Hi, the county plant-protection stations are putting out tenders for an unmanned helicopter that sprays crops on small, wet or terraced fields where a tractor can't go. I want us to bid, at about 300 machines a year. It has to run on petrol, because crews refuel at the field edge, and everything electrical should work on the 12 V their trucks carry. Payload is 12 litres of spray. A full load should be out in 12 minutes or less, with fuel for 20 minutes in the air. The stations weigh machines at acceptance: 30 kg without spray and fuel, so that two people can lift it.

It travels in a truck bay 2.6 m long, 0.9 m wide and 0.8 m high. The main blades may come off for that, with hand tools. Expect full-load hovering at 40 °C, chemical drift, a daily hosing down, and landings at 3 g on rough ground. Someone will also pull on whatever carries the nozzles, so allow for 30 N at its end, and it should give way rather than break when it hits something. If the engine stops in the air, the pilot must still be able to steer it down. The engine has to be stoppable both by radio and by a switch on the machine.

Tenders go largely on price, so I need the build cost under €9,000. We can pay for a little tooling, but not for a mould for every large piece. Processes and suppliers are up to you.

**Design reasoning**

**Lifting 47.5 kilograms**

The spray weighs 12 kg. A fuel tank of 1.9 litres adds 1.4 kg. My pieces and bought units bring the machine to about 47.5 kg at take-off, or 466 N, and I size for that.

With a rotor 2.41 m across, the disc is 4.56 m² and the air goes down through it at √(466 / (2 × 1.225 × 4.56)) = 6.5 m/s. That is 3.0 kW in theory, and about 4.9 kW at an assumed efficiency of 0.62. A 2.0 m rotor would be handier, but the same sum gives 5.8 kW, so it loses. At 1,250 rpm the hover torque is 37 N m, and I allow 65 N m for climbing and gusts. A bought 120 cc twin gives 9 kW at 9,000 rpm. I take the water-cooled version, because its radiator can lie under an opening in the nose, in the rotor's downwash, while the cylinders stay inside the shell.

Two counter-rotating rotors would need no tail, but they double the head and its controls. One rotor with a tail is cheaper.

**From 9,000 to 1,250 rpm**

The crank stands upright, so crank, layshaft and mast are parallel and need no bevel gears between them. The reduction is 7.2 to 1. A single belt stage from 30 teeth would need 216 teeth, a pulley 343 mm across in a frame 140 mm wide inside. So a belt takes 30 to 60 teeth and a gear pair takes 20 to 72. The belt also lets me fit the engine separately. Its plates are screwed through slots that give 6 mm of travel for tension.

The layshaft carries 9.55 × 2 = 19.1 N m. A sprag freewheel of this size is rated at 17 N m, so the large pulley holds two. At the pinion the tooth force is 19.1 / 0.015 = 1,270 N. With module 1.5 and a face of 15 mm that bends the teeth with 1,270 / (15 × 1.5 × 0.32) = 176 MPa, and the flanks press far harder where they touch, so I take hardened 42CrMo4. The gears run in oil in a milled 6061 case.

The freewheels sit ahead of the gears, and the tail drive leaves from the main gear. After an engine stop the main rotor therefore keeps the tail rotor turning.

**The head**

There is no flybar; the flight controller does its work through three servos. At 1,250 rpm each blade with its grip pulls outward with about 8 kN. A thrust bearing of 17 kN static rating takes it, and the 10 mm blade bolt sees 8,000 / (2 × 78.5) = 51 MPa in double shear. The 8 mm bolt through hub and mast carries 65 N m over 20 mm, 3.25 kN in each shear plane or 65 MPa. Hub and grips are milled 7075; mast and spindle are hardened and ground steel. I buy the carbon blades as balanced pairs.

I estimate up to 8 N m of twist at each blade, still to be measured. On a 46 mm pitch arm that is 174 N a link. If the two links push opposite ways at 38 mm radius, the most loaded servo rod, at 56 mm, sees 2 × 174 × 76 / (3 × 56) = 157 N. A servo rated at 4.5 N m on a 22 mm horn gives 204 N.

**Holding the tail**

Rotor torque of 65 N m at 1.41 m asks for 46 N from the tail rotor. I expect up to 60 N from a 400 mm one. Its axis stands far enough back for its disc to clear the main rotor's tips by about 3 mm in plan, and even its top lies nearly 90 mm below the hub.

The boom is a 40 × 1 mm tube. Unbraced behind the saddle, 60 N would push its end 17 mm sideways (60 × 1,110³ / 3EI). Two rods to a collar at 841 mm bring that to about 4 mm, taking the supports as rigid. They weigh less than a thicker tube.

Inside runs a 15 × 1 mm drive tube at 6,750 rpm. Over its full 1,165 mm it would whirl near 1,700 rpm, by (π/2)√(EI/mL⁴). Three bearings in rubber cushions, 292 mm apart, lift that to about 1,700 × (1,165 / 292)² = 27,000 rpm on rigid supports, far above running speed; a run-up must show what the rubber takes off.

**Frame, legs and skin**

Two side plates of 2.5 mm aluminium carry everything. Carbon sheet would be lighter, but the cost aim decides for laser-cut 6061. Dowels in the plates line up the mast's two bearings.

A level 3 g landing puts 47.5 × 9.81 × 3 / 4 = 349 N on each leg, 252 mm outside the beam. Rough ground can leave it to two legs, with 699 N each. A 50 × 6 mm strip would then see 699 × 252 / 300 = 587 MPa and stay bent. At 8 mm it sees 699 × 252 / 533 = 330 MPa. That would still bend 6061, which yields near 275, so the legs are rolled 7075. That alloy doesn't weld well, so the skids are 6061 tube with welded brackets, screwed to the legs.

If both loaded legs are on one beam, its middle carries the same moment. With 14 × 16 mm of 6061 beside a screw hole it would see 699 × 252 / 597 = 295 MPa. I leave 22 mm there, which brings it to 699 × 252 / 939 = 188 MPa.

At 300 a year an injection mould for a 1.2 m shell doesn't pay. The shell is two vacuum-formed ASA halves, routed afterwards, with printed nylon strips under the seam. Only the nose intake, with its deep cells, gets an injection mould. The tanks are rotomoulded HDPE.

**Spray that folds away**

A 6 litre tank hangs on each side, centred 34 mm behind the mast. If the rest balances at the mast, emptying both moves the balance by at most 12 × 34 / 47.5 = 9 mm. The pump gives 2 l/min at 3 bar, and two nozzles take 0.6 l/min each.

Spread, the arms span 1.38 m, so each folds back by hand on a sprung pivot with a ball detent. A breakaway pin would need a spare after each knock. Pulling down with 30 N at the nozzle puts 11 N m on the pivot. Its disc spring presses with 950 N on a washer of 15 mm radius, so the joint stays closed up to 14 N m. But the spring is squeezed by only 0.25 mm, and 0.05 mm less leaves about 11 N m, so plates, washer and the bolt's shoulder need close tolerances.

**Wires, hoses and the order of building**

The generator gives up to 14 A and flight takes 9.3 A. The 5 Ah battery alone lasts 5 / 9.3 h, about half an hour. Braided looms run along each side plate, and the tail's leads are tied under the boom. Board and controller sit under a hood.

The gearbox is built first, on anvils that back its lower bearings. The engine and belt follow, then the bearing deck. The side plates close round them with trays, beams and radiator. Muffler, spray arms, skids, tail and head come next, then hoses and wires, tanks, shell, intake and blades. Switches, charging and refuelling are reached from below with the shell on. The radiator cap is not: topping up coolant means taking the shell off.

**Against the brief**

- Payload of 12 litres: met, two tanks of 6.
- Emptying in 12 minutes: missed by a little. The nozzle rating gives 12 / 1.2 = 10 minutes, but some spray stays in each tank, because its floor slopes down past the outlet. The outlet must move to the lowest point, as an elbow, because the arm's fold bolt lies close under it. Its seat in the tank's rounded corner and the hose's way from there are still to be worked out.
- Fuel for 20 minutes: about 30 at 5.5 kW and an assumed 0.5 kg/kWh; to be tested.
- 30 kg dry: missed. 47.5 − 12 − 1.4 leaves about 34.1 kg. Aluminium side plates are part of the price. 4.1 kg must come off. A costed weight list must show where.
- Truck bay: met. Length is 2.28 m with a tail blade level, width 0.76 m with the arms folded, height 0.70 m.
- Blades off with hand tools: met, one bolt each.
- 12 V: met in flight, with a converter on the board for what needs 5 V. A parked truck's battery rests near 12.6 V, a full LiFePO4 one near 13.3 V, so a plain lead would never fill ours. The charging lead in the box therefore needs a step-up charger, which isn't in the model yet. It must give 14.2 V, as the generator's regulator does, and 2.5 A, which puts in 5 Ah in about 5 / 2.5 = 2 hours; to be tested.
- Hover at 40 °C: to be tested. The radiator has no fan, and this is my largest doubt. The heat it sheds in the downwash must be worked out before release; if that falls short of the engine's, it needs a fan or a larger core.
- Drift and hosing: anodised side plates, trays and spray tubes, sealed servos and a hood over the board; to be tested. Skids, beams, arm joints, boom, gear housings and rotor head are still bare and must be anodised too. The receiver stands outside the hood and needs a cover.
- 3 g landing: met by calculation for legs and beams, even if rough ground leaves it to two legs: 330 MPa in the 7075 legs, which yield near 500, and 188 MPa in a 6061 beam, which yields near 275. The welded skids need a drop test. The nozzles hang only 28 mm above flat ground, so rough ground can reach them. The legs must grow, within the 0.1 m of height that the bay leaves.
- 30 N at the nozzle: the pivot stays closed by calculation, at nominal sizes only; the whole arm is to be tested. Giving way on a strike: missed. The arm yields to a rearward blow only, since it has a stop forward, and that is to be tested. The joint must also yield forward and upward, on springs still to be worked out that hold the 11 N m.
- Steering after an engine stop: the drive allows it; to be flown.
- Engine stop: met, by radio and by switch. The switch is under the belly, so with the rotor turning the radio is the safe one. If the radio is silent for 2 seconds, the controller must land the machine where it is and, once it is down, cut the ignition by itself, so that nobody reaches in under the blades; the program lacks this so far, and it is to be flown.
- €9,000: not costed. Laser-cut plates, formed shells, stock bevel gears and a single injection mould serve it. Tooling is open too: two shell formers and three tank moulds come on top. Build and tooling must both be priced before release.

**Still to do**

The model below has none of these changes yet.

1. Before release: redraw the arm joint with its springs, and find the weight.
2. Then, still before release: tank outlet.
3. With them: leg length, radiator, anodising, receiver cover, charger, radio-loss landing and prices.

design.py (build123d, millimetres) builds the pieces and their assembly, and ends with product, the parts list, where each made piece names the folder of its shop programs. Its other words: bodies: what moves as one, the first standing still; joins: how the copies of a body hold; joints: a tree, each at 0 in the pose drawn; stops: copies that meet at the end of a range; loops: pins that close a linkage; couples: gears, screws, belts and cables; order: each copy with the way it comes from, and how far; show: about six seconds of the product at work; carries: the load of its use; yearly: how many are made in a year; spec: the ratings, loads, sizes and flows of such a product; drives: what moves each axis; tools: tool points with their payload; balances: it walks, flies, swims or balances; harnesses: wires and cables with their ends, holds and runs, cut to length; tolerances: datums, sizes and fits that matter, by piece. Part 1 of 5:

FILE: design.py
"""Unmanned crop-spraying helicopter: 120 cc water-cooled twin, flybarless two-blade rotor, two 6 litre tanks."""
import math
from collections import defaultdict
from functools import cache

from build123d import *


# The mast is the z axis, the nose points to -x, and the left side is -y.
CUT = Mode.SUBTRACT
STANDING, HANGING = (Align.CENTER, Align.CENTER, Align.MIN), (Align.CENTER, Align.CENTER, Align.MAX)
sin, cos, tan = (lambda degrees, f=f: f(math.radians(degrees)) for f in (math.sin, math.cos, math.tan))

# Shell. Rows: blend, x, heights of deck and keel, then half width and height of shoulder, flank, crease, cheek and sill.
SHELL_ROWS = [
    (0, -680, 429, 285, -22, 418, -22, 385, -22, 338, -22, 322, -22, 292),
    (34, -660, 432, 284, 84, 418, 72, 385, 50, 336, 48, 320, 40, 288),
    (60, -580, 458, 284, 118, 436, 106, 400, 76, 358, 79, 340, 73, 299),
    (70, -440, 510, 255, 132, 488, 128, 450, 108, 408, 125, 376, 121, 271),
    (60, -310, 560, 214, 123, 539, 131, 480, 124, 428, 170, 388, 168, 237),
    (9, -228, 573, 165, 118, 558, 133, 490, 130, 432, 201, 390, 200, 185),
    (60, -150, 582, 142, 116, 568, 134, 494, 132, 432, 201, 390, 200, 160),
    (12, -70, 583, 134, 115, 571, 135, 495, 134, 432, 201, 390, 200, 150),
    (50, 60, 582, 128, 114, 570, 135, 495, 135, 428, 136, 380, 131, 150),
    (60, 250, 573, 104, 113, 557, 132, 490, 133, 425, 133, 375, 130, 140),
    (70, 390, 548, 252, 110, 528, 122, 478, 122, 432, 122, 398, 118, 298),
    (18, 494, 519, 361, 107, 497, 110, 470, 110, 450, 109, 436, 106, 412),
    (0, 514, 513, 379, -22, 498, -22, 470, -22, 450, -22, 436, -22, 418)]
SHELL_BLENDS = [(0.6, 0.6), (0.25, 0.3), (0.6, 0.6), (0.2, 0.15), (0.16, 0.1), (0.08, 0.1)]
SHELL_WALL, SHELL_SEAM, SHELL_PAST, SHELL_DRAFT, SILL_Z = 1.5, 0.2, 36, 0.065, 195
NOSE_RAKE, TAIL_RAKE, SHELL_MIDDLE, SHELL_FAN = 0.08, 0.2, -80, 0.06
MAST_OPENING = (4, 114, 78)  # middle, half length, half width
TANK_WINDOW = [(-92, 150), (180, 150), (180, 426, 16), (-92, 426, 6)]
LOUVRE_TILT, LOUVRE_L, LOUVRES = 32, 102, [(8, 7), (22, 7), (36, 7), (54, 11)]  # down the cheek, and width
LOUVRES_AT = Pos(-166, -132, 432) * Rot(LOUVRE_TILT, 0, 0)
BOOM_OPENING, BOOM_OPENING_TILT = [(-60, 92), (118, 80, 20), (183, 32, 10), (237, 27, 10)], 21  # up the keel, and half width
BOOM_OPENING_AT = Pos(330, 0, SILL_Z) * Rot(0, -BOOM_OPENING_TILT, 0)
SHELL_POSTS, POST_Y, GROMMET_D = [(283, 234), (211, 378)], 15, 9
SHELL_POST_L, CHIN_POST_L, GROMMET_LIP = (51.4, 56.9), 40, 2.5
# Lap strips under the seam, bonded to the left half and screwed to the right: ends, deck (1) or keel (-1), and screws. A laid-up shell has none
SEAM_STRIPS = {"front": ((-270, -118), 1, (-256, -132)), "rear": ((126, 426), 1, (174, 254, 334, 414)), "chin": ((-638, -456), -1, (-626, -548, -470))}
STRIP_W, STRIP_T, STRIP_GLUE, STRIP_BOSS, SPINE_POST, SPINE_TOP, SPINE_HOLE = 21, 1.6, 0.15, 7.5, (150, POST_Y), 567.5, 9

# Intake. Rim: x, half width, and the height under which its wall slopes in.
INTAKE_RIM = [(-667, 26, 408), (-648, 80, 408), (-580, 106, 418), (-470, 122, 456), (-310, 122, 498), (-236, 74, 556), (-240, 44, 556), (-280, 26, 550)]
INTAKE_FLOOR = (-410, 0.83, 0.74)  # the floor is the rim drawn in about this x, by these shares of length and width
INTAKE_WALL, INTAKE_GAP, INTAKE_PROUD, INTAKE_DRAFT, INTAKE_DEPTH = 2, 0.6, 1, 0.9, 50
INTAKE_FILLET, INTAKE_CREASE = INTAKE_WALL / 2, 50  # faces that meet at more than this angle are rounded
DIVIDER, CROSS_DIVIDERS = [(-680, -22), (-230, -58)], (-495, -622)
CROSSING_D = 11  # floor that stays where the dividers cross in the window
INTAKE_WINDOWS, INTAKE_SCREWS = [(-112, -58), (-44, 112)], [(x, y) for x in (-124, 124) for y in (-14, 14)]
RADIATOR, RADIATOR_TILT = (270, 140, 30), 16
RADIATOR_AT = Pos(-430, 0, 412) * Rot(0, -RADIATOR_TILT, 0)
OVER_INTAKE = Plane(RADIATOR_AT).offset(115)
INTAKE_DRAIN, DRAIN_D = RADIATOR_AT * Pos(-51, 0, 0), 8

# Spray tanks. Rows from the front: blend, x, then half width and height of six corners, from the inner top outward.
TANK_ROWS = [
    (0, -121, 140, 372, 164, 370, 186, 346, 226, 262, 246, 196, 140, 214),
    (22, -113, 122, 408, 160, 404, 204, 374, 272, 262, 304, 168, 122, 196),
    (24, -50, 121, 411, 166, 407, 304, 330, 330, 256, 326, 165, 121, 195),
    (24, 0, 120, 413, 168, 409, 318, 334, 338, 256, 330, 163, 120, 194),
    (24, 50, 121, 411, 166, 407, 312, 332, 322, 256, 284, 172, 121, 196),
    (24, 108, 122, 408, 160, 404, 244, 368, 254, 270, 216, 186, 122, 199),
    (0, 118, 146, 356, 166, 354, 204, 336, 210, 270, 190, 228, 146, 234)]
TANK_BLENDS = [(0.1, 0.45), (0.45, 0.15), (0.25, 0.4), (0.45, 0.45), (0.45, 0.25), (0.18, 0.1)]
TANK_X, TANK_WALL, TANK_NECK_D, TANK_OUTLET = 34, 2.5, 90, (222, 179.3, 8.4)
TANK_NECK_TILT, TANK_SPIGOT_D = 25, 78
TANK_NECK_AT = Pos(0, -211, 409) * Rot(TANK_NECK_TILT, 0, 0)
TANK_BOSSES, TANK_BOSS_H = [(x, z) for x in (-45, 45) for z in (236, 372)], 9
TANK_POSTS, TANK_POST_L = [(x, z) for x in (-128, 128) for z in (222, 384)], 36.5

# Threads. Screws are of class 10.9 or 12.9 in black zinc flake; each goes in with threadlocker, or has a lock nut.
PITCH = {3: 0.5, 4: 0.7, 5: 0.8, 6: 1.0, 8: 1.25, 10: 1.5}
TAP_DRILL = {3: 2.5, 4: 3.3, 5: 4.2, 6: 5.0, 8: 6.8, 10: 8.5}
CLEAR, CLINCH_D = {3: 3.4, 4: 4.5, 5: 5.5, 6: 6.6}, 5.4
TIGHT, TIGHT_SMALL, LOOSE = 0.01, 0.004, 0.04  # on a shaft: under a bearing ring (k5), the same on 8 mm, and where it slides
THIN_BEARINGS = {"6901": (12, 24, 6), "6809": (45, 58, 7), "MR148": (8, 14, 4)}
BEARINGS = {"6004": (20, 42, 12), "6202": (15, 35, 11), "6902": (15, 28, 7), "698": (8, 19, 6),
            "6802": (15, 24, 5), "6800": (10, 19, 5), **THIN_BEARINGS}

# Main rotor
HUB_Z, ROTOR_R, ROTOR_TURN, BLADE_PITCH = 670, 1205, -35, 7
BLADE_BOLT, BLADE_SHOULDER, BLADE_CHORD, BLADE_ROOT, BLADE_PLATES = 130, 215, 95, 22, (40, 29)  # root plates: diameter, and thickness over both
HUB_END, HUB_FLANK, HUB_BOLT, MAST_TOP = 44, 17, -34, -15  # from the hub's centre
GRIP_D, GRIP_FROM, GRIP_TO, GRIP_FORK, GRIP_FORK_D, GRIP_FLAT, GRIP_PAD = 40, 46, 147, 98, 46, 20.2, 19
BLADE_SHANK, TAIL_SHANK = 40, 22  # 0.4 shorter than their forks are thick, so that the lock nuts pinch the blades
HUB_BORE, DAMPER_SEAT, DAMPER_L = 20, 28, 12
GRIP_BEARINGS, THRUST_AT, ARM_SCREWS, PITCH_ARM = (46, 71), 79, (57.5, 66.5), 46
SWASH_Z, SWASH_UPPER_R, SWASH_LOWER_R, SWASH_DROP, SWASH_TRAVEL, SWASH_TILT = 560, 38, 56, 15, 9, 10
DRIVER_PIVOT, DRIVER_ARM, DRIVER_LINK = (-14.5, -60), 57, 50
SERVO_TURNS, SERVO_Z, HORN, HORN_TOP, SCISSOR_PIVOT = (180, 60, -60), 490, 22, 7, (92, -HUB_FLANK - 10.5, 486)
SERVO_HOLES, SERVO_LUG = [(x, y) for x in (-20, 55) for y in (-8.5, 8.5)], (-13, -10)
BALL_W, EYE_L = 10, 22  # rod ends: width over the ball, and centre to the end of the shank
MOUNT_FEET, POST_FEET = (-17, 17), (-6.5, 6.5)

# Transmission, 30:60 and 20:72 to the mast, 72:20 and 30:20 to the tail
MODULE, PINION_TEETH, GEAR_TEETH, PULLEY_TEETH, BELT_PITCH, BEVEL_TEETH = 1.5, 20, 72, (30, 60), 5, (30, 20)
TOOTH_PLAY, GEAR_FACE, PINION_FACE, KEY_W, KEYWAY_TO = 0.1, (5, 20), (3, 22), 6, 12.8
GEAR_HUB, GEAR_HUB_D, KEY_L, KEY_SEAT, KEY_TURNS = (1, 24), 36, 22, 6.5, (0, 180)  # two keys: 83 MPa on their flanks at 50 N m
FLAT_KEY, FLAT_KEY_SEAT, OUTER_KEY, OUTER_KEY_SEAT = (5, 3), 5.6, 2, 16.9  # the two keyways of the CSK15PP freewheel
SHAFT_X = MODULE * (PINION_TEETH + GEAR_TEETH) / 2
CRANK_X = -SHAFT_X - 130
CASE_FLOOR, CASE_TOP, COVER_TOP, COVER_BOSS, BEVEL_PAD, GASKET = 313, 338, 343, 349, 352, 0.5
CASE_OUTLINE = [(-100, 30, 12), (-42, 70, 8), (42, 70, 8), (100, 30, 12)]
CASE_SCREWS = [(x, side * y) for x, y in ((-80, 35), (-48, 55), (0, 65), (48, 55), (80, 35)) for side in (-1, 1)]
CASE_DOWELS, CASE_MOUNTS = [(64, -45), (-64, 45)], [(-33, 324), (33, 324)]
CASE_BOSS, END_CAP = 17, (28, 4)  # the bearing bosses under the floor, and the cap that shuts the anvil's way through each
VENT_AT, SENSOR_AT, DRAIN_AT = (0, 42), (0, -33), (0, -46)
BEVEL_SCREWS, BEVEL_TOP, BEVEL_PILOT, PILOT_H = [(x, y) for x in (-22, 22) for y in (-22, 22)], 412, 51, 3
WHEEL_BACK, PINION_BACK, MITRE_BACK, GEAR_PIN = 26, 30, 24, 3.5  # bevel gears: apex to back, and back to cross pin
PULLEY_Z, FREEWHEEL_Z, DRUM_Z, GROOVE_D, GROOVE_SINK = (371, 404), 377, 344, 3.2, 0.55
PULLEY_RECESS, PULLEY_KEEPERS = 84, [(22 * cos(a), 22 * sin(a)) for a in (60, 180, 300)]
DRUM_SCREWS = [(16.5 * cos(a), 16.5 * sin(a)) for a in range(0, 360, 90)]
DECK_Z, DECK_WEB, DECK_MOUNTS = (410, 426), 5, [(x, 418) for x in (-45, 20, 85)]
CASE_PINS, DECK_PINS, PIN_DEPTH = [(x, 315) for x, _ in CASE_MOUNTS], [(-30, 418), (70, 418)], 9  # dowels in the side plates keep the mast's two bearings in line
FRONT_PINS, REAR_PINS = zip(CASE_PINS, DECK_PINS)
DOWEL_SLIP, DOWEL_SLOT, DOWEL_ZONE = 3.03, 1, 0.025  # the hole that slips over a dowel, the length that a slot adds to it, and the position of two round ones

# Engine
ENGINE_Z, CRANKCASE_H, ENGINE_PLATE_T, BELT_TAKE_UP = 283, 45, 10, 3
ENGINE_SCREWS, ENGINE_MOUNTS = [(x, y) for x in (-30, 30) for y in (-30, 30)], (-60, 75)
STARTER_TEETH, STARTER_FACE, STARTER_THROW, STARTER_NOSE = (16, 70), 5, 6.5, 28
STARTER_X, STARTER_SCREWS, THROTTLE_AT, THROTTLE_ROD = MODULE * sum(STARTER_TEETH) / 2, (-27, 27), (-69, 9), 100
JOURNAL_D, CLUTCH_THREAD, FLYWHEEL_D, STATOR_D, STATOR_H, TRIGGER_R = 25, 20, 100, 71, 13.5, 45
STATOR_SCREWS, PICKUP_SCREWS, PLATE_WAIST = [(26.5 * cos(a), 26.5 * sin(a)) for a in (0, 120, 240)], (-9, 9), 41
JACKET_PORT, THERMISTOR_AT, FILLER_AT = (47, 130, -13), (35, 98, 20), (164, 0, 14)
EXHAUST_Y, EXHAUST_Z, EXHAUST_SCREWS, MUFFLER_Z, MUFFLER_D, MUFFLER_L, PIPE_L, TAILPIPE_Y = 95, 244, (-37, 37), 169, 60, 236, 50, 50
RADIATOR_MOUNTS, RADIATOR_PORT = (-88, 110), (30, 88, -44)

# Frame
FRAME_W, PLATE_T, TRAY_T, BAR = 70, 2.5, 2.5, 12
SIDE_OUTLINE = [(-535, 312, 6), (-400, 268, 30), (-286, 228, 10), (-286, 193, 3), (-235, 193, 3), (-232, 208, 6), (-160, 208, 6), (-140, 193, 6), (286, 193, 6),
                (318, 225, 10), (332, 345, 20), (332, 428, 6), (-156, 428, 4), (-164, 447, 4), (-230, 447, 4), (-238, 428, 4),
                (-262, 428, 20), (-305, 444, 10), (-384, 421, 3), (-368, 366, 6), (-402, 356, 6), (-418, 411, 3), (-535, 378, 6)]
SIDE_WINDOWS = [[(-249, 241, 4), (-149, 241, 4), (-149, 323, 8), (-249, 323, 8)], [(-236, 352, 10), (-122, 352, 10), (-122, 400, 10), (-236, 400, 10)],
                [(-72, 226, 10), (24, 226, 10), (24, 304, 10), (-72, 304, 10)], [(44, 226, 10), (140, 226, 10), (140, 304, 10), (44, 304, 10)],
                [(-72, 344, 10), (24, 344, 10), (24, 384, 10), (-72, 384, 10)], [(44, 344, 10), (140, 344, 10), (140, 384, 10), (44, 384, 10)],
                [(176, 226, 10), (262, 226, 10), (280, 330, 10), (176, 356, 10)], [(-497, 314, 5), (-440, 298, 6), (-440, 380, 6), (-497, 362, 5)],
                [(-326, 320, 8), (-278, 320, 8), (-278, 368, 8), (-326, 368, 8)]]
BEAM_Z, LEG_X, ARM_X = (193, 209), 260, -18
BEAM_MOUNTS, TRAY_SCREW_Y, LEG_SCREWS, HANGER_Y = (-14, 14), 38, (20, 56), 40
AVIONICS_BARS, AVIONICS_Z = (SPINE_POST[0], 320), 426
BATTERY_TRAY_AT, BATTERY_BARS, CHIN_BAR_AT = Pos(-193, 0, AVIONICS_Z), (-59.5, 51), Pos(-426.8, 0, 304.5) * Rot(0, 12, 0)
FUSE_BOX_AT, FUSE_BOX_FEET, REGULATOR_AT = (101, -25), [(0, -28), (0, 28)], (-468, 335)
CHIN_HOLE = CHIN_BAR_AT * Pos(0, -POST_Y, 3 - CHIN_POST_L)
BATTERY, BATTERY_X, FUEL_TANK, FUEL_X, FUEL_NECK_X, FUEL_STRAPS = (66, 134, 36), -4, (300, 100, 74), 65, 110, (11, 122)
STRAP_T, STRAP_W, STRAP_R, STRAP_FOOT, PAD_T, PAD_SQUEEZE, SUMP_D, SUMP_H = 1.5, 16, 2, 11.5, 3, 1, 56, 5.4
BOARD, BOARD_X, CONTROLLER_X, RECEIVER_X, STANDOFF_H = (110, 96), 292, 184, 378, 8
CONTROLLER, BOARD_T = (52, 84, 24), 1.6
BOARD_HOLES = [(x, y) for x in (-50, 50) for y in (-43, 43)]
PUMP_X, PUMP_FEET, STRAINER_X, STRAINER_FEET = 58, [(x, y) for x in (34, 124) for y in (-38, 38)], -86, [(-26, 0), (26, 0)]
RADAR_X, RADAR_FEET = 310, [(0, -29), (0, 29)]
PANEL = {"Stop switch": (312, -52), "Main switch": (312, 52), "Charge socket": (225, 54), "Fuel valve": (225, -54)}  # reached from below, with the shell on
CROSSOVER_AT, CROSSOVER_HOLE = (-97, ENGINE_Z + JACKET_PORT[2]), 20
IGNITION_AT, BOX_FEET = (-300, 382), [(-40, 0), (40, 0)]
DECK_TIES = {"left": (222, -58, 0), "right": (222, 58, 0), "tail": (374, -52, 0)}
SIDE_TIES = {"nose": (-345, 338, 0), "front": (-125, 414, 0), "middle": (-20, 398, 0), "rear": (105, 398, 0),
             "tail": (304, 290, 90), "low": (34, 265, 90), "plug lead": (-220, 337, 0), "starter": (-108, 374, 90), "engine": (-288, 258, 0), "chin": (-406, 292, 90), "vent": (205, 210, 90),
             "fuel rear": (120, 324, 0), "fuel middle": (34, 357, 0), "fuel front": (-91, 351, 0), "fuel engine": (-254, 352, 0)}
CONTROLLER_SOCKETS = {"link": ("JST PA 11", 16, 0, 25), "antenna": ("JST GH 6", 16, -28, 10), "speed": ("JST GH 3", -12, -30, 6), "sensors": ("JST GH 12", -12, 26, 17)}
BATTERY_SOCKETS, BATTERY_SOCKET_Z = {"XT60": (FUSE_BOX_AT[1], 16, 8.6), "XT90": (50, 21.4, 10.4)}, 14
HOOD_X, HOOD_W, HOOD_H, HOOD_WALL, HOOD_LUGS = (155.7, 352), 67.5, 68, 1.2, [(AVIONICS_BARS[0], 0), (357.5, -20), (357.5, 20)]
HOOD_SIDE_WAYS, HOOD_REAR_WAYS = [(168, 204), (288, 340)], [(-58, -34), (46, 61)]

# Landing gear
LEG_W, LEG_T, LEG_START, LEG_FLAT, LEG_R, LEG_BEND, LEG_FOOT = 50, 8, 8, 150, 165, 80, 38
SKID_D, SKID_WALL, SKID_END, SKID_RETURN, TAB_TURN, TAB_T, TAB_SCREW = 16, 2, 380, 243, 61, 2, 7.5
SKID_DROP = (BEAM_Z[0] - LEG_R * (1 - cos(LEG_BEND)) + PLATE_T / 2 * cos(LEG_BEND) - SKID_D / 2) / sin(LEG_BEND)  # from the end of the leg's bow to the skid
FOOT_SCREWS, TAB_SIZE = [(0, 11), (-15, 29), (15, 29)], (64, 20)

# Tail
BOOM_Z, BOOM_D, BOOM_WALL, TAIL_X, TAIL_Y, TAIL_R, TAIL_TURN, TAIL_PITCH = 380, 40, 1, 1410, 75, 200, 31.5, 8
TAIL_BOLT, TAIL_SHOULDER, TAIL_CHORD, TAIL_ROOT, TAIL_ARM, YOKE_AT, RING_AT = 45, 82, 40, 8, 18, 25, 36
TAIL_PLATES, TAIL_GRIP_W, TAIL_FLAT, TAIL_FORK = (15, 16.4), 20, 11.2, 33
TAIL_FORK_PLAY = 0.1  # each side of the blade's root, until the lock nut draws the cheeks in
TAIL_BEARINGS, TAIL_THRUST_AT, TAIL_STUB = (10, 17), 21.5, 26.55  # the screw seats on the stub, and leaves the grip 0.05 of end float
RING_OUTLINE, RING_FACE, KEEPER_T, KEEPER_SCREWS = [(-12.5, 6, 8), (-3, 17, 4), (3, 17, 4)], -3.5, 1, [(0, -13), (0, 13)]
TAIL_LINK = math.hypot(YOKE_AT - TAIL_ARM * sin(TAIL_PITCH), TAIL_ARM * (1 - cos(TAIL_PITCH)))
QUILL_L, QUILL_FLANGE, QUILL_SCREWS, DRIVE_PIN, COUPLING_AT, TUBE_AT, TUBE_PIN = 36, 3, (17, 26), 49, 41, 61, 12
QUILL_SEAT, BOOM_SOCKET = BOOM_D + 0.05, BOOM_D + 0.16  # for the turned flange, and for drawn tube at its upper limit
DRIVE_TUBE, CUSHION_W = (15, 1), 10
QUILL_X = (SHAFT_X + PINION_BACK, TAIL_X - MITRE_BACK)
SADDLE_X, SADDLE_MOUNTS, SADDLE_SCREW, STEADY_X = 300, (354, 371), 27, (450, 742, 1034)
BRACE_X, ANTENNA_X, TAIL_SERVO_X, GUARD_X, COLLAR_W, COLLAR_LUG, COLLAR_SCREW = 841, (992, 1052), 1235, (1290, 1432), 9, 9, 33
BOOM_TIES = (472, 605, 625, 798, 948, 1120)
BRACE_FOOT = (311, 240)
BRACE_L = math.dist((BRACE_FOOT[0], FRAME_W + PLATE_T, BRACE_FOOT[1]), (BRACE_X, COLLAR_LUG, BOOM_Z - COLLAR_SCREW)) - 2 * EYE_L
GUARD_D, GUARD_TOP, GUARD_NECK, GUARD_LEAN, GUARD_R = 6, 358, 22, 25, 28
TAIL_CASE_Y, TAIL_COVER_SCREWS = (-24, 25), [(27 * cos(a), 27 * sin(a)) for a in range(45, 360, 90)]
CRANK_ARM, CRANK_Z, BRACKET_SCREWS = 40, -30, [(-31, -22), (-23, -22)]

# Spray arms
ARM_D, ARM_Z, ARM_LEVEL, ARM_DROOP, ARM_BEND_R, ARM_INNER, ARM_L = 25, 174, 100, 6, 100, 226, 352
CROSS_TUBE_WALL, JOINT_T, CLAMP_H, CLAMP_SCREW, JOINT_CLAMPS = 1.5, 5, BEAM_Z[0] - ARM_Z, 18, (-20, 20)
ARM_TIES, NOZZLE_DROP = ((-130, 125), (112, 130), (246, 25)), 72  # ties: beyond the joint, and forward from the top
FOLD_PIVOT, FOLD_DETENT, FOLD_STOP, FOLD_GAP = (50, 34), 20, 32, 1  # the detent lies behind the pivot, and the stop inboard of it
PLATE_END = JOINT_CLAMPS[0] + 9

# Bought units that come as several pieces
ENGINE_NAME = "two-stroke petrol motor, two opposed cylinders, 120 cc, water-cooled, 9 kW at 9000 rpm, with carburettor and air filter"
STARTER_NAME = "geared starter motor 12 V 300 W, 45 A, with relay, solenoid and overrunning pinion of 16 teeth"
VALVE_NAME = "mini ball valve G1/4 with hose barb 8"
SERVO_NAME = "sealed servo 12 V, 6 N m at 2.5 A, steel gears, with 22 mm arm"


# ---------------------------------------------------------------- features

def block(x, y, z, radius=0.0, mode=Mode.ADD):
    """A box between limits, its upright edges rounded."""
    box = Solid.make_box(x[1] - x[0], y[1] - y[0], z[1] - z[0], Plane((x[0], y[0], z[0])))
    add(box.fillet(radius, box.edges().filter_by(Axis.Z)) if radius else box, mode=mode)


def rod(start, end, d, mode=Mode.ADD):
    """A cylinder from point to point."""
    run = Vector(end) - Vector(start)
    add(Solid.make_cylinder(d / 2, run.length, Plane(start, z_dir=run)), mode=mode)


def disc(d, z0, z1, at=(0, 0), mode=Mode.ADD):
    rod((*at, z0), (*at, z1), d, mode)


def facing(point, way):
    """A place whose z axis points this way."""
    return Plane(point, z_dir=way).location


def holes(places, d, depth):
    """Holes that go down from each place."""
    add([Solid.make_cylinder(d / 2, depth, Plane(at).offset(-depth)) for at in places], mode=CUT)


def tapped(places, d, depth):
    """Blind threads, with the tap drill three pitches deeper."""
    holes(places, d, depth)
    holes(places, TAP_DRILL[d], depth + 3 * PITCH[d])


def polygon(corners):
    """A face from corners (u, v) or (u, v, radius)."""
    face = Face(Wire.make_polygon([c[:2] for c in corners]))
    face = face if face.normal_at().Z > 0 else Face(Wire.make_polygon([c[:2] for c in corners[::-1]]))
    for u, v, radius in (c for c in corners if len(c) > 2):
        face = face.fillet_2d(radius, [face.vertices().sort_by_distance((u, v, 0))[0]])
    return face


def outline(corners, mode=Mode.ADD):
    add(polygon(corners), mode=mode)


def mirrored(corners):
    """Corners on one side of the u axis, and back along the other."""
    return [*corners, *((u, -v, *r) for u, v, *r in corners[::-1])]


def turned(steps, bore=(), lead=0.5):
    """A body of revolution about z from (diameter, from, to) steps outside and inside, with lead-ins at both ends."""
    def side(rows, way):
        points = [(d / 2, z) for d, z0, z1 in rows for z in (z0, z1)]
        (r0, z0), (r1, z1) = points[0], points[-1]
        return [(r0 + way * lead, z0), (r0, z0 + lead), *points[1:-1], (r1, z1 - lead), (r1 + way * lead, z1)] if lead else points
    inside = side(bore, 1) if bore else [(0, steps[0][1]), (0, steps[-1][2])]
    revolve(Plane.XZ * polygon(side(steps, -1) + inside[::-1]), Axis.Z)


def seat(d):
    """The bore for an outer ring in aluminium: N7."""
    return round(d - TIGHT * (2 if d > 26 else 1), 2)


def pierce(points, d):
    """Round holes in a sketch."""
    add([Face(Wire.make_circle(d / 2, Plane((u, v, 0)))) for u, v in points], mode=CUT)


# ---------------------------------------------------------------- sculpted skins

def eased(rows):
    """Three rows of poles for each inner row. A row's first number is how far it is blended each way."""
    def toward(row, other, blend):
        share = min(blend / max(abs(v - u) for u, v in zip(row, other)), 0.47)
        return [u + (v - u) * share for u, v in zip(row, other)]
    inner = [r for before, (blend, *row), after in zip(rows, rows[1:], rows[2:]) for r in (toward(row, before[1:], blend), row, toward(row, after[1:], blend))]
    return [rows[0][1:], *inner, rows[-1][1:]]


def blended(corners, shares):
    """Three poles for each inner corner of a polyline: where its blend starts, the corner, and where it ends."""
    return [p for a, b, c, (back, on) in zip(corners, corners[1:], corners[2:], shares) for p in (b + (a - b) * back, b, b + (c - b) * on)]


def inset(net, wall, closed=False):
    """The poles of a skin, moved inward by its wall."""
    out = []
    for i, ring in enumerate(net):
        out.append([])
        for k, p in enumerate(ring):
            along = (net[min(i + 1, len(net) - 1)][k] - p, p - net[max(i - 1, 0)][k])
            run = sum((v.normalized() for v in along if v.length), Vector())
            sides = [p - ring[k - 1]] * (closed or k > 0) + [ring[(k + 1) % len(ring)] - p] * (closed or k < len(ring) - 1)
            a, b = (run.cross(side).normalized() for side in (sides[0], sides[-1]))
            out[-1].append(p + (a + b) * (wall / (1 + a.dot(b))))
    return out


def strakes(poles):
    """Flats and blends in turn, from the first pole to the last."""
    edges = []
    for k in range(0, len(poles) - 1, 3):
        edges.append(Edge.make_line(poles[k], poles[k + 1]))
        if k + 3 < len(poles):
            edges.append(Edge.make_bezier(*poles[k + 1:k + 4]))
    return edges


@cache
def shell_net():
    """Poles of the left half, section by section. They run on past the middle, where the half is trimmed."""
    net = []
    for x, deck, keel, *pairs in eased(SHELL_ROWS):
        side = [Vector(x, -w, z) for w, z in zip(pairs[::2], pairs[1::2])]
        top, bottom = (Vector(x - SHELL_FAN * (x - SHELL_MIDDLE), SHELL_PAST, z) for z in (deck, keel))
        crown = (top + side[0]) / 2
        crown = Vector(crown.X, crown.Y, deck - SHELL_DRAFT * (SHELL_PAST - crown.Y)) * 0.6 + crown * 0.4
        rake = NOSE_RAKE * max(0, (-x - 450) / 220) ** 2 + TAIL_RAKE * max(0, (x - 300) / 200) ** 2
        corners = [p + Vector(rake * (420 - p.Z), 0, 0) for p in (top, crown, *side, bottom)]
        net.append([corners[0], *blended(corners, SHELL_BLENDS), corners[-1]])
    return net


def spans(count):
    """The poles of each flat and of each blend in turn."""
    return [slice(k, k + 2) for k in range(0, count - 1, 3)] + [slice(k, k + 3) for k in range(1, count - 2, 3)]


def skin(net):
    """The flats and blends of a net, tangent to each other."""
    return [Face.make_bezier_surface([ring[across] for ring in net[along]]) for along in spans(len(net)) for across in spans(len(net[0]))]


def between(outer, inner):
    """The solid between two skins."""
    rims = [[net[0], net[-1], [ring[0] for ring in net], [ring[-1] for ring in net]] for net in (outer, inner)]
    return Solid(Shell([face for net in (outer, inner, *zip(*rims)) for face in skin(net)])).fix()


def pod(net):
    """The solid under a skin, out to beyond the middle."""
    return between(net, [[Vector(p.X, 2 * SHELL_PAST, p.Z) for p in ring] for ring in net])


def intake_outline(inward=0.0):
    """The intake seen from above, as poles."""
    corners = [Vector(x, -w) for x, w, _ in INTAKE_RIM] + [Vector(x, w) for x, w, _ in INTAKE_RIM[::-1]]
    heights = [z for _, _, z in INTAKE_RIM + INTAKE_RIM[::-1]]
    corners = [Vector(p.X, p.Y, z) for p, z in zip(corners, heights)]
    poles = blended([corners[-1], *corners, corners[0]], [(0.45, 0.45)] * len(corners))
    flat = inset([[Vector(p.X, p.Y, z) for p in poles] for z in (0, 1)], inward, closed=True)[0]
    return [Vector(q.X, q.Y, p.Z) for p, q in zip(poles, flat)]


def closed_wire(poles):
    return Wire(strakes([poles[-1], *poles]))


def shell_side_cuts():
    """Tank window and grommet holes, in x and z."""
    with BuildSketch() as cuts:
        outline(TANK_WINDOW)
        with Locations(*SHELL_POSTS):
            Circle(GROMMET_D / 2)
    return cuts.sketch


def intake_opening():
    return Face(closed_wire([Vector(p.X, p.Y) for p in intake_outline()]))


def mast_opening():
    with BuildSketch() as cut:
        with Locations((MAST_OPENING[0], 0)):
            Ellipse(*MAST_OPENING[1:])
    return cut.sketch


def shell_louvres():
    with BuildSketch() as cuts:
        for w, width in LOUVRES:
            with Locations((0, -w)):
                SlotOverall(LOUVRE_L, width)
    return cuts.sketch


def boom_opening():
    """The way out for boom, braces and cooling air."""
    return BOOM_OPENING_AT * polygon(mirrored(BOOM_OPENING))


def beam_opening():
    return polygon(mirrored([(-294, 86, 10), (-220, 86)]))


@cache
def make_shell_left():
    # formed ASA sheet
    with BuildPart() as half:
        add(between(shell_net(), inset(shell_net(), SHELL_WALL)))
        block((-700, 600), (-250, -SHELL_SEAM / 2), (SILL_Z, 600), mode=Mode.INTERSECT)
        extrude(Plane.XZ * shell_side_cuts(), 250, dir=(0, -1, 0), mode=CUT)
        with BuildPart(mode=CUT):
            extrude(Pos(0, 0, 380) * intake_opening(), 220, dir=(0, 0, 1))
            split(bisect_by=Plane(RADIATOR_AT).offset(INTAKE_DEPTH))
        extrude(Pos(0, 0, 500) * mast_opening(), 100, dir=(0, 0, 1), mode=CUT)
        extrude(LOUVRES_AT * shell_louvres(), 16, both=True, mode=CUT)
        extrude(Pos(0, 0, SILL_Z - 10) * beam_opening(), 100, dir=(0, 0, 1), mode=CUT)
        holes([CHIN_HOLE], GROMMET_D, 12)
        extrude(boom_opening(), 160, both=True, mode=CUT)
    return half.part


def make_shell_right():
    with BuildPart() as half:
        mirror(make_shell_left(), Plane.XZ)
        for at, d in seam_holes():
            holes([at], d, 6)
    return half.part


def seam_net(side, depth=0.0):
    """The poles beside the seam of the deck or the keel, this far under the left half's face."""
    net = inset(shell_net(), depth)
    return [ring[:5] for ring in net[9:32]] if side > 0 else [ring[-2:] for ring in net[:11]]


@cache
def seam_screws(name):
    """Places on the right half's face."""
    _, side, stations = SEAM_STRIPS[name]
    face = Shell(skin(seam_net(side))).mirror(Plane.XZ)
    hits = [face.find_intersection_points(Axis((x, POST_Y, 0), (0, 0, 1)))[0] for x in stations]
    return [facing(point, normal * math.copysign(1, side * normal.Z)) for point, normal in hits]


def seam_holes():
    """For the strips' screws, and over the screw of the spine post."""
    return [(at * Pos(0, 0, 2), CLEAR[3]) for name in SEAM_STRIPS for at in seam_screws(name)] + [(Pos(*SPINE_POST, SPINE_TOP + 8), SPINE_HOLE)]


def seam_strip(name):
    ends, side, _ = SEAM_STRIPS[name]
    top = SHELL_WALL + STRIP_GLUE
    with BuildPart() as strip:
        add(between(seam_net(side, top), seam_net(side, top + STRIP_T)))
        block(ends, (-STRIP_W, 0), (SILL_Z, 600), mode=Mode.INTERSECT)
        mirror(about=Plane.XZ)
        for at in seam_screws(name):
            rod(*((at * Pos(0, 0, -z)).position for z in (top + STRIP_T / 2, STRIP_BOSS)), 9)
        holes(seam_screws(name), 4, STRIP_BOSS)  # heat-set inserts M3
    return strip.part


def make_front_strip():
    return seam_strip("front")


def make_chin_strip():
    return seam_strip("chin")


def make_rear_strip():
    with BuildPart() as strip:
        add(seam_strip("rear"))
        disc(11.4, SPINE_TOP, SPINE_TOP + 3.4, SPINE_POST)
        disc(8, SPINE_TOP + 3, SPINE_TOP + 8, SPINE_POST, CUT)
        disc(CLEAR[4], SPINE_TOP, SPINE_TOP + 3, SPINE_POST, CUT)
    return strip.part


def funnel(inward):
    """The intake's room, from the radiator's face up through the rim."""
    rim, face = intake_outline(inward), Plane(RADIATOR_AT).offset(inward - INTAKE_GAP)
    floor = [Vector(INTAKE_FLOOR[0] + (p.X - INTAKE_FLOOR[0]) * INTAKE_FLOOR[1], p.Y * INTAKE_FLOOR[2]) for p in rim]
    floor = [Vector(p.X, p.Y, face.origin.Z + (p.X - face.origin.X) * tan(RADIATOR_TILT)) for p in floor]
    rim = [Vector(q.X, q.Y, p.Z) for p, q in zip(rim, intake_outline(inward + INTAKE_DRAFT))]
    top = [Vector(p.X, p.Y, p.Z + 90) for p in intake_outline(inward - INTAKE_DRAFT / 4)]
    return Solid.make_loft([closed_wire(ring) for ring in (floor, rim, top, [Vector(p.X, p.Y, 660) for p in intake_outline(inward - 5)])], ruled=True)


def divider(start, end):
    """An upright wall between two points of the plan, with draft from the floor up."""
    def section(x, y):
        floor = RADIATOR_AT.position.Z + (x - RADIATOR_AT.position.X) * tan(RADIATOR_TILT)
        return Wire.make_polygon([Vector(x, y, floor + z) + across * half for z, half in ((-10, -1.9), (-10, 1.9), (150, 0.3), (150, -0.3))])
    across = (Vector(end) - Vector(start)).cross(Vector(0, 0, 1)).normalized()
    return Solid.make_loft([section(*start), section(*end)], ruled=True)


def dividers():
    long = divider(*DIVIDER)
    return [long, long.mirror(Plane.XZ), *(divider((x, -130), (x, 130)) for x in CROSS_DIVIDERS)]


def creases(body):
    """The edges at which walls, dividers and floor of the intake meet."""
    normals = defaultdict(list)
    for face in body.faces():
        for edge in face.edges():
            normals[edge].append(face.normal_at(edge @ 0.5))
    return [edge for edge, (a, b) in normals.items() if a.get_angle(b) > INTAKE_CREASE and OVER_INTAKE.to_local_coords(edge @ 0.5).Z < -1]


@cache
def intake_body():
    """All that the outer wall closes, rounded at the floor."""
    body = funnel(INTAKE_GAP).split(OVER_INTAKE, Keep.BOTTOM)
    return body.fillet(INTAKE_FILLET + INTAKE_WALL, body.faces().sort_by(Axis(RADIATOR_AT))[0].edges())


@cache
def intake_rooms():
    """The left and middle cells between the dividers, with rounded corners, and the windows and screw holes in their floor."""
    room = funnel(INTAKE_GAP + INTAKE_WALL).split(OVER_INTAKE, Keep.BOTTOM)
    ((x0, y0), (x1, y1)), x = DIVIDER, CROSS_DIVIDERS[0]
    in_plan = lambda u, v: ((RADIATOR_AT * Pos(u, v, INTAKE_WALL / 2)).position.X, v)
    with BuildPart() as rooms:
        with BuildSketch():
            for start, end in INTAKE_WINDOWS:
                with Locations(in_plan((start + end) / 2, 0)):
                    RectangleRounded((end - start) * cos(RADIATOR_TILT), RADIATOR[1] - 12, 6)
            with Locations(*(in_plan(*screw) for screw in INTAKE_SCREWS)):
                Circle(2.5)
            pierce([(x, y0 + (y1 - y0) * (x - x0) / (x1 - x0))], CROSSING_D)
        extrude(amount=600)
        split(bisect_by=Plane(RADIATOR_AT).offset(-1))
        split(bisect_by=Plane(RADIATOR_AT).offset(2 * INTAKE_WALL), keep=Keep.BOTTOM)
        add(dividers(), mode=CUT)
        add([cell.fillet(INTAKE_FILLET, creases(cell)) for cell in room.cut(*dividers()).solids() if cell.center().Y < 1])
    return rooms.part


def intake_crown():
    """On the left, rim and dividers end on this skin, just proud of the shell."""
    return Pos(0, 0, INTAKE_PROUD) * pod(shell_net()[:17])


@cache
def intake_moulding():
    # moulded ASA
    with BuildPart() as half:
        add(intake_body())
        add(intake_rooms(), mode=CUT)
        split(bisect_by=Plane.XZ)
        add(intake_crown(), mode=Mode.INTERSECT)
        mirror(about=Plane.XZ)
    return half.part


def make_intake():
    with BuildPart() as intake:
        add(intake_moulding())
        holes([Pos(INTAKE_DRAIN.position) * Pos(0, 0, 6)], DRAIN_D, 12)
    return intake.part


def neck(d, length, flare, wall):
    """A filler neck below z = 0 on a flared foot, with the dome above it that is cut off after moulding."""
    r, knee = d / 2 - wall, -length - wall * tan(22.5)
    profile = [(0, 14 - wall), (r, 14 - wall, 8 - wall), (r, knee, 2 + wall), (r + flare, knee - flare), (r + flare, -length - flare - 6), (0, -length - flare - 6)]
    return Solid.revolve(Plane.XZ * polygon(profile), 360, Axis.Z)


@cache
def spray_tank_form(wall=0.0):
    """The left tank about its own middle plane, with its neck still shut; with a wall, the room inside."""
    net = []
    for x, *pairs in eased(TANK_ROWS):
        corners = [Vector(x, -w, z) for w, z in zip(pairs[::2], pairs[1::2])]
        net.append(blended([corners[-1], *corners, corners[0]], TANK_BLENDS))
    if wall:
        net = inset(net, wall, closed=True)
        for end in (0, -1):
            net[end] = [Vector(TANK_ROWS[end][1] - math.copysign(wall, p.X), p.Y, p.Z) for p in net[end]]
    with BuildPart() as tank:
        add(Solid(Shell([*skin([[ring[-1], *ring] for ring in net]), Face(closed_wire(net[0])), Face(closed_wire(net[-1]))])).fix())
        with Locations(TANK_NECK_AT):
            add(neck(TANK_SPIGOT_D, 17, 24, wall))
    return tank.part


@cache
def make_spray_tank_left():
    with BuildPart() as tank:
        add(spray_tank_form())
        add(spray_tank_form(TANK_WALL), mode=CUT)
        with Locations(TANK_NECK_AT):
            Cylinder(TANK_SPIGOT_D / 2 + 1, 16, align=STANDING, mode=CUT)
        holes([Pos(0, -TANK_OUTLET[0], TANK_OUTLET[1] + 10)], 10, 20)
    return tank.part


def make_spray_tank_right():
    """It is fitted turned end for end."""
    with BuildPart() as tank:
        mirror(make_spray_tank_left(), Plane.YZ)
    return tank.part


# ---------------------------------------------------------------- frame

def on_side(at):
    """Where a place falls on the side plate."""
    return at.position.X, at.position.Z


def radiator_screws():
    return [on_side(RADIATOR_AT * Pos(x, 0, -RADIATOR[2] / 2)) for x in RADIATOR_MOUNTS]


def frame_screws():
    bars = [(x, AVIONICS_Z - BAR / 2) for x in AVIONICS_BARS] + [on_side(BATTERY_TRAY_AT * Pos(x, 0, -BAR / 2)) for x in BATTERY_BARS] + [on_side(CHIN_BAR_AT * Pos(0, 0, BAR / 2))]
    beams = [(x + dx, sum(BEAM_Z) / 2) for x in (-LEG_X, ARM_X, LEG_X) for dx in BEAM_MOUNTS]
    return CASE_MOUNTS + DECK_MOUNTS + bars + beams + radiator_screws() + [(SADDLE_X, z) for z in SADDLE_MOUNTS]


def engine_screws():
    return [(CRANK_X + x, ENGINE_Z + up * (CRANKCASE_H + ENGINE_PLATE_T / 2)) for x in ENGINE_MOUNTS for up in (-1, 1)]


def box_nuts(at):
    return [(at[0] + x, at[1]) for x, _ in BOX_FEET]


def side_nuts():
    return box_nuts(IGNITION_AT) + [BRACE_FOOT]


def tie_slots(places):
    """Two slots with a bridge between them, for a cable tie."""
    with Locations(*(Pos(u, v) * Rot(0, 0, turn) for u, v, turn in places)):
        with Locations((0, -5.5), (0, 5.5)):
            SlotOverall(7, 3.2, mode=CUT)


def side_plate_blank():
    servo_x, servo_z = CRANK_X + THROTTLE_AT[0] - THROTTLE_ROD, ENGINE_Z + THROTTLE_AT[1]
    with BuildPart() as plate:
        with BuildSketch():
            outline(SIDE_OUTLINE)
            for window in SIDE_WINDOWS:
                outline(window, CUT)
            with Locations((servo_x + 17.5, servo_z)):
                RectangleRounded(65.6, 30.6, 2.5, mode=CUT)
            pierce(frame_screws(), CLEAR[5])
            with Locations(*engine_screws()):
                SlotCenterToCenter(2 * BELT_TAKE_UP, CLEAR[6], mode=CUT)  # the engine slides forward to tension the belt
            pierce([(TANK_X + x, z) for x, z in TANK_POSTS], CLEAR[5])
            pierce(SHELL_POSTS, CLEAR[4])
            pierce([(servo_x + x, servo_z + y) for x, y in SERVO_HOLES], CLEAR[4])
            pierce(side_nuts() + box_nuts(REGULATOR_AT), CLINCH_D)
            pierce([CROSSOVER_AT], CROSSOVER_HOLE)
            tie_slots(SIDE_TIES.values())
        extrude(amount=PLATE_T)
    return plate.part


def make_side_plate():
    """Gear case and bearing deck each have their front dowel in a hole, and their rear one in a level slot."""
    with BuildPart() as plate:
        add(side_plate_blank())
        with BuildSketch():
            with Locations(*FRONT_PINS):
                Circle(DOWEL_SLIP / 2)
            with Locations(*REAR_PINS):
                SlotCenterToCenter(DOWEL_SLOT, DOWEL_SLIP)
        extrude(amount=PLATE_T, mode=CUT)
    return plate.part


def side_threads(points, half_width, d, depth):
    tapped([facing((x, side * half_width, z), (0, side, 0)) for x, z in points for side in (-1, 1)], d, depth)


def side_dowels(points, floor):
    holes([facing((x, side * FRAME_W, z - floor), (0, side, 0)) for x, z in points for side in (-1, 1)], 3, PIN_DEPTH + 1)


def make_beam():
    high, hangers = BEAM_Z[1] - BEAM_Z[0], [(x, side * HANGER_Y) for x in (-CLAMP_SCREW, CLAMP_SCREW) for side in (-1, 1)]
    with BuildPart() as beam:
        with BuildSketch():
            Rectangle(46, 2 * FRAME_W)
            with Locations((-23, 0), (23, 0)):
                RectangleRounded(18, 56, 8, mode=CUT)  # leaves 22 beside a leg's screw hole
            pierce([(0, side * y) for y in LEG_SCREWS for side in (-1, 1)], 6)
            pierce([(0, -TRAY_SCREW_Y), (0, TRAY_SCREW_Y)], 4)
            pierce(hangers, CLEAR[4])
        extrude(amount=high)
        holes([Pos(x, y, high) for x, y in hangers], 7.5, 6)
        side_threads([(x, high / 2) for x in BEAM_MOUNTS], FRAME_W, 5, 11)
    return beam.part


def make_cross_bar():
    with BuildPart() as bar:
        Box(BAR, 2 * FRAME_W, BAR)
        side_threads([(0, 0)], FRAME_W, 5, 11)
        holes([Pos(0, side * TRAY_SCREW_Y, BAR / 2) for side in (-1, 0, 1)], 4, BAR)
        holes([Pos(0, side * POST_Y, BAR / 2) for side in (-1, 1)], CLEAR[4], BAR)
    return bar.part


def tray_screws(stations):
    return [(x, side * TRAY_SCREW_Y) for x in stations for side in (-1, 1)]


def fuel_strap_screws():
    return [(x, side * (FUEL_TANK[1] / 2 + STRAP_FOOT)) for x in FUEL_STRAPS for side in (-1, 1)]


def belly_feet():
    return [(x + dx, y) for x, feet in ((PUMP_X, PUMP_FEET), (STRAINER_X, STRAINER_FEET), (RADAR_X, RADAR_FEET)) for dx, y in feet]


def make_belly_tray():
    with BuildPart() as tray:
        with BuildSketch():
            outline(mirrored([(-119, 69, 5), (338, 69, 10)]))
            with Locations((192, 0)):
                RectangleRounded(106, 60, 10, mode=CUT)
            pierce([(FUEL_X, 0)], SUMP_D + 1)
            pierce(tray_screws((ARM_X, LEG_X)), CLEAR[4])
            pierce(belly_feet() + fuel_strap_screws(), CLINCH_D)
            pierce(PANEL.values(), 12.4)
        extrude(amount=TRAY_T)
    return tray.part


def battery_strap_screws():
    return [(BATTERY_X + side * (BATTERY[0] / 2 + STRAP_FOOT), 0) for side in (-1, 1)]


def battery_tray_nuts():
    return battery_strap_screws() + [(FUSE_BOX_AT[0], FUSE_BOX_AT[1] + y) for _, y in FUSE_BOX_FEET]


def make_battery_tray():
    """Over the belt, in the fresh air that comes down through the mast opening."""
    with BuildPart() as tray:
        with BuildSketch():
            outline([(-66, -64, 6), (118, -64, 6), (118, 14, 6), (58, 14, 6), (58, 64, 6), (-66, 64, 6)])
            pierce(tray_screws(BATTERY_BARS), CLEAR[4])
            pierce(battery_tray_nuts(), CLINCH_D)
            with Locations((78, FUSE_BOX_AT[1])):
                RectangleRounded(30, 50, 8, mode=CUT)
        extrude(amount=TRAY_T)
    return tray.part


def make_avionics_deck():
    with BuildPart() as deck:
        with BuildSketch():
            outline(mirrored([(141, 68, 5), (400, 68, 20)]))
            pierce([*tray_screws(AVIONICS_BARS), HOOD_LUGS[0], SPINE_POST], CLEAR[4])
            pierce(HOOD_LUGS[1:], CLINCH_D)
            pierce([(BOARD_X + x, y) for x, y in BOARD_HOLES], CLEAR[3])
            with Locations((BOARD_X - 14, 0)):
                RectangleRounded(60, 70, 10, mode=CUT)
            tie_slots(DECK_TIES.values())
        extrude(amount=TRAY_T)
    return deck.part


def make_avionics_hood():
    """Keeps spray and wash water off board and controller. The looms leave through arches at its foot."""
    (x0, x1), w, t = HOOD_X, HOOD_W, HOOD_WALL
    with BuildPart() as hood:
        for x, y in HOOD_LUGS:
            block((x - 8, x + 5) if x > x1 else (x - 5, x + 8), (y - 6, y + 6), (0, 3), 1.5)
        for inward, mode in ((0, Mode.ADD), (t, CUT)):
            with BuildPart(mode=mode) as box:
                block((x0 + inward, x1 - inward), (inward - w, w - inward), (0, HOOD_H - inward), 6 - inward)
                fillet(box.edges().group_by(Axis.Z)[-1], 5 - inward)
        for plane, ways in ((Plane.XZ, HOOD_SIDE_WAYS), (Plane.YZ.offset(x1), HOOD_REAR_WAYS)):
            with BuildSketch(plane):
                for a, b in ways:
                    outline([(a, 0), (b, 0), (b, 22, 7), (a, 22, 7)])
            extrude(amount=w + 1, both=True, mode=CUT)
        holes([Pos(x, y, 3) for x, y in HOOD_LUGS], CLEAR[4], 3)
    return hood.part


def strap(span, high):
    """A hat-shaped strap over something this wide and high."""
    inner, t, r, foot = span / 2, STRAP_T, STRAP_R, span / 2 + STRAP_FOOT + 7
    under = [(foot, 0), (inner, 0, r + t), (inner, high, r)]
    over = [(inner + t, high + t, r + t), (inner + t, t, r), (foot, t)]
    across = lambda corners: [(-u, *rest) for u, *rest in corners[::-1]]
    with BuildPart() as hat:
        with BuildSketch(Plane.XZ):
            outline(under + across(under) + across(over) + over)
        extrude(amount=STRAP_W / 2, both=True)
        holes([Pos(side * (inner + STRAP_FOOT), 0, t) for side in (-1, 1)], CLEAR[4], t)
    return hat.part


def make_battery_strap():
    return strap(BATTERY[0], BATTERY[2] + PAD_T - PAD_SQUEEZE)


def make_fuel_strap():
    return strap(FUEL_TANK[1], FUEL_TANK[2] + 2 * PAD_T - PAD_SQUEEZE)


def make_pad():
    with BuildPart() as pad:
        block((-30, 30), (-STRAP_W / 2, STRAP_W / 2), (0, PAD_T), 2)
    return pad.part


@cache
def fuel_tank_form(wall=0.0):
    length, width, high = FUEL_TANK
    with BuildPart() as tank:
        with Locations((0, 0, high / 2)):
            Box(length - 2 * wall, width - 2 * wall, high - 2 * wall)
        fillet(tank.edges(), 12 - wall)
        r = SUMP_D / 2 - wall  # the sump sits in a hole of the tray, and locates the tank
        revolve(Plane.XZ * polygon([(0, wall - SUMP_H), (r, wall - SUMP_H, 1), (r, wall, 1 + wall), (r + 8, wall), (r + 8, 9), (0, 9)]), Axis.Z)
        with Locations((FUEL_NECK_X, 0, high + 22)):
            add(neck(36, 17, 6, wall))
    return tank.part


def make_fuel_tank():
    with BuildPart() as tank:
        add(fuel_tank_form())
        add(fuel_tank_form(TANK_WALL), mode=CUT)
        split(bisect_by=Plane.XY.offset(FUEL_TANK[2] + 22), keep=Keep.BOTTOM)
    return tank.part


def post(d, length, thread):
    """A pillar, tapped at both ends."""
    with BuildPart() as pillar:
        turned([(d, 0, length)])
        tapped([Pos(0, 0, length), Rot(180, 0, 0)], thread, 11)
    return pillar.part


def make_tank_post():
    return post(14, TANK_POST_L, 5)


def make_lower_post():
    return post(10, SHELL_POST_L[0], 4)


def make_upper_post():
    return post(10, SHELL_POST_L[1], 4)


def make_chin_post():
    return post(10, CHIN_POST_L, 4)


def make_spine_post():
    high = SPINE_TOP - AVIONICS_Z - TRAY_T
    with BuildPart() as pillar:
        disc(10, 0, high)
        tapped([Pos(0, 0, high), Rot(180, 0, 0)], 4, 12)
    return pillar.part


# ---------------------------------------------------------------- landing gear

def leg_face(turn, run=0.0):
    """A place on the left leg's outer face, this far round the bow and on down the foot: z outward, y up the leg."""
    return Pos(0, -LEG_FLAT, -LEG_R) * Rot(turn, 0, 0) * Pos(0, -run, LEG_R)


def leg_screws():
    return [leg_face(LEG_BEND, run) * Pos(x, 0, 0) for x, run in FOOT_SCREWS], [leg_face(TAB_TURN + side * TAB_SCREW) for side in (-1, 1)]


def make_leg():
    # rolled 7075 strip
    spot = lambda turn, run, depth: tuple((leg_face(turn, run) * Pos(0, 0, -depth)).position)[1:]
    with BuildPart() as leg:
        with BuildSketch(Plane.YZ):
            with BuildLine():
                for depth in (0, LEG_T):
                    ThreePointArc(*(spot(turn, 0, depth) for turn in (0, LEG_BEND / 2, LEG_BEND)))
                Polyline(spot(0, 0, 0), (-LEG_START, 0), (-LEG_START, -LEG_T), spot(0, 0, LEG_T))
                Polyline(*(spot(LEG_BEND, run, depth) for run, depth in ((0, 0), (LEG_FOOT, 0), (LEG_FOOT, LEG_T), (0, LEG_T))))
            make_face()
        extrude(amount=LEG_W / 2, both=True)
        holes([Pos(0, -y, 0) for y in LEG_SCREWS], CLEAR[6], LEG_T)
        holes([at * Pos(0, 0, 1) for row in leg_screws() for at in row], 5, LEG_T + 2)
    return leg.part


SKID_LOW, SKID_HIGH = (leg_face(LEG_BEND, SKID_DROP) * Pos(0, 0, PLATE_T / 2)).position, (leg_face(TAB_TURN) * Pos(0, 0, TAB_T + SKID_D / 2)).position

SKID_R = (SKID_HIGH - SKID_LOW).length / 2


def make_skid():
    x = SKID_END - SKID_R
    with BuildPart() as skid:
        with BuildLine() as path:
            Line((-SKID_RETURN, 2 * SKID_R), (-x, 2 * SKID_R))
            ThreePointArc((-x, 2 * SKID_R), (-SKID_END, SKID_R), (-x, 0))
            Line((-x, 0), (x, 0))
            ThreePointArc((x, 0), (SKID_END, SKID_R), (x, 2 * SKID_R))
            Line((x, 2 * SKID_R), (SKID_RETURN, 2 * SKID_R))
        with BuildSketch(Plane((-SKID_RETURN, 2 * SKID_R, 0), z_dir=(-1, 0, 0))):
            Circle(SKID_D / 2)
            Circle(SKID_D / 2 - SKID_WALL, mode=CUT)
        sweep(path=path.wire())
    return skid.part


def make_skid_bracket():
    with BuildPart() as bracket:
        with BuildSketch():
            outline([(-27, SKID_D / 2 - SKID_DROP), (27, SKID_D / 2 - SKID_DROP), (17, -2, 8), (-17, -2, 8)])
            pierce([(x, -run) for x, run in FOOT_SCREWS], CLEAR[5])
        extrude(amount=PLATE_T)
    return bracket.part


def make_skid_tab():
    with BuildPart() as tab:
        rod((-11, 0, -LEG_R), (11, 0, -LEG_R), 2 * (LEG_R + TAB_T))
        rod((-11, 0, -LEG_R), (11, 0, -LEG_R), 2 * LEG_R, CUT)
        with BuildSketch(Plane.XY.offset(-8)):
            SlotOverall(TAB_SIZE[0], TAB_SIZE[1], rotation=90)
        extrude(amount=12, mode=Mode.INTERSECT)
        holes([Pos(0, 0, -LEG_R) * Rot(side * TAB_SCREW, 0, 0) * Pos(0, 0, LEG_R + 3) for side in (-1, 1)], CLEAR[5], 4)
    return tab.part


# ---------------------------------------------------------------- engine mounts, exhaust and transmission

def make_engine_plate():
    w = FRAME_W
    with BuildPart() as plate:
        with BuildSketch():
            outline(mirrored([(-46, 18, 8), (-69, 44, 6), (-69, w), (-51, w), (-42, PLATE_WAIST, 8), (56, PLATE_WAIST, 8), (66, w), (84, w)]))
            pierce([(0, 0)], 40.1)
            pierce([(STARTER_X, 0)], STARTER_NOSE + 0.1)
            pierce(STATOR_SCREWS, 4)
            pierce(ENGINE_SCREWS, CLEAR[6])
            pierce([(STARTER_X, y) for y in STARTER_SCREWS], 5)
        extrude(amount=ENGINE_PLATE_T)
        side_threads([(x, ENGINE_PLATE_T / 2) for x in ENGINE_MOUNTS], w, 6, 15)
        tapped([facing((x, PLATE_WAIST, ENGINE_PLATE_T / 2), (0, 1, 0)) for x in PICKUP_SCREWS], 4, 8)
    return plate.part


def tube(d, wall, length):
    with BuildPart() as piece:
        with BuildSketch():
            Circle(d / 2)
            Circle(d / 2 - wall, mode=CUT)
        extrude(amount=length)
    return piece.part


def muffler_ports():
    """Along the can from its end, and to which side."""
    return [(MUFFLER_L / 2 - EXHAUST_Y, 1), (MUFFLER_L / 2 + EXHAUST_Y, 1), (MUFFLER_L / 2 - TAILPIPE_Y, -1)]


def make_muffler_can():
    with BuildPart() as can:
        add(tube(MUFFLER_D, 0.8, MUFFLER_L))
        for z, side in muffler_ports():
            rod((0, 0, z), (0, side * MUFFLER_D, z), 25, CUT)
    return can.part


def make_muffler_end():
    with BuildPart() as end:
        disc(MUFFLER_D - 1.8, 0, 1.5)
    return end.part


def make_exhaust_pipe():
    return tube(25, 1.5, PIPE_L)


def make_exhaust_flange(thick=4, bore=25.2):
    with BuildPart() as flange:
        with BuildSketch():
            outline(mirrored([(-46, 8, 6), (0, 21, 30), (46, 8, 6)]))
            pierce([(0, 0)], bore)
            pierce([(x, 0) for x in EXHAUST_SCREWS], CLEAR[5])
        extrude(amount=thick)
    return flange.part


def spur_outline(teeth):
    """Involute teeth at 20 degrees, the first on the x axis."""
    pitch_r = MODULE * teeth / 2
    base, root, tip = pitch_r * cos(20), pitch_r - 1.25 * MODULE, pitch_r + MODULE
    involute = lambda r: math.degrees(math.sqrt(max(r / base, 1) ** 2 - 1) - math.acos(min(base / r, 1)))
    half = lambda r: 90 / teeth - math.degrees(TOOTH_PLAY / 2 / pitch_r) + involute(pitch_r) - involute(r)
    spot = lambda k, side, r: (r * cos(360 * k / teeth + side * half(r)), r * sin(360 * k / teeth + side * half(r)))
    start, edges = max(base, root), []
    for k in range(teeth):
        for side in (-1, 1):
            edges.append(Edge.make_three_point_arc(*(spot(k, side, r) for r in (start, (start + tip) / 2, tip))))
            if start > root:
                edges.append(Edge.make_line(spot(k, side, root), spot(k, side, start)))
        edges += [Edge.make_line(spot(k, -1, tip), spot(k, 1, tip)), Edge.make_line(spot(k, 1, root), spot(k + 1, -1, root))]
    return Face(Wire(edges))


def main_gear_blank(bore=20):
    """Heights from the case's floor."""
    with BuildPart() as blank:
        turned([(GEAR_HUB_D, GEAR_HUB[0], GEAR_FACE[0]), (MODULE * (GEAR_TEETH + 2), *GEAR_FACE), (GEAR_HUB_D, GEAR_FACE[1], GEAR_HUB[1])], [(bore, *GEAR_HUB)])
        with BuildSketch(Plane.XY.offset(11)):
            Circle(47.5)
            Circle(GEAR_HUB_D / 2, mode=CUT)
        extrude(amount=9, mode=CUT)
        holes([Rot(0, 0, a) * Pos(-SENSOR_AT[1], 0, 11) for a in range(0, 360, 60)], 22, 6)
    return blank.part


def make_main_gear():
    with BuildPart() as gear:
        add(main_gear_blank())
        extrude(spur_outline(GEAR_TEETH), GEAR_HUB[1], dir=(0, 0, 1), mode=Mode.INTERSECT)
        block((-KEYWAY_TO, KEYWAY_TO), (-KEY_W / 2, KEY_W / 2), GEAR_HUB, mode=CUT)  # two keyways, DIN 6885
    return gear.part
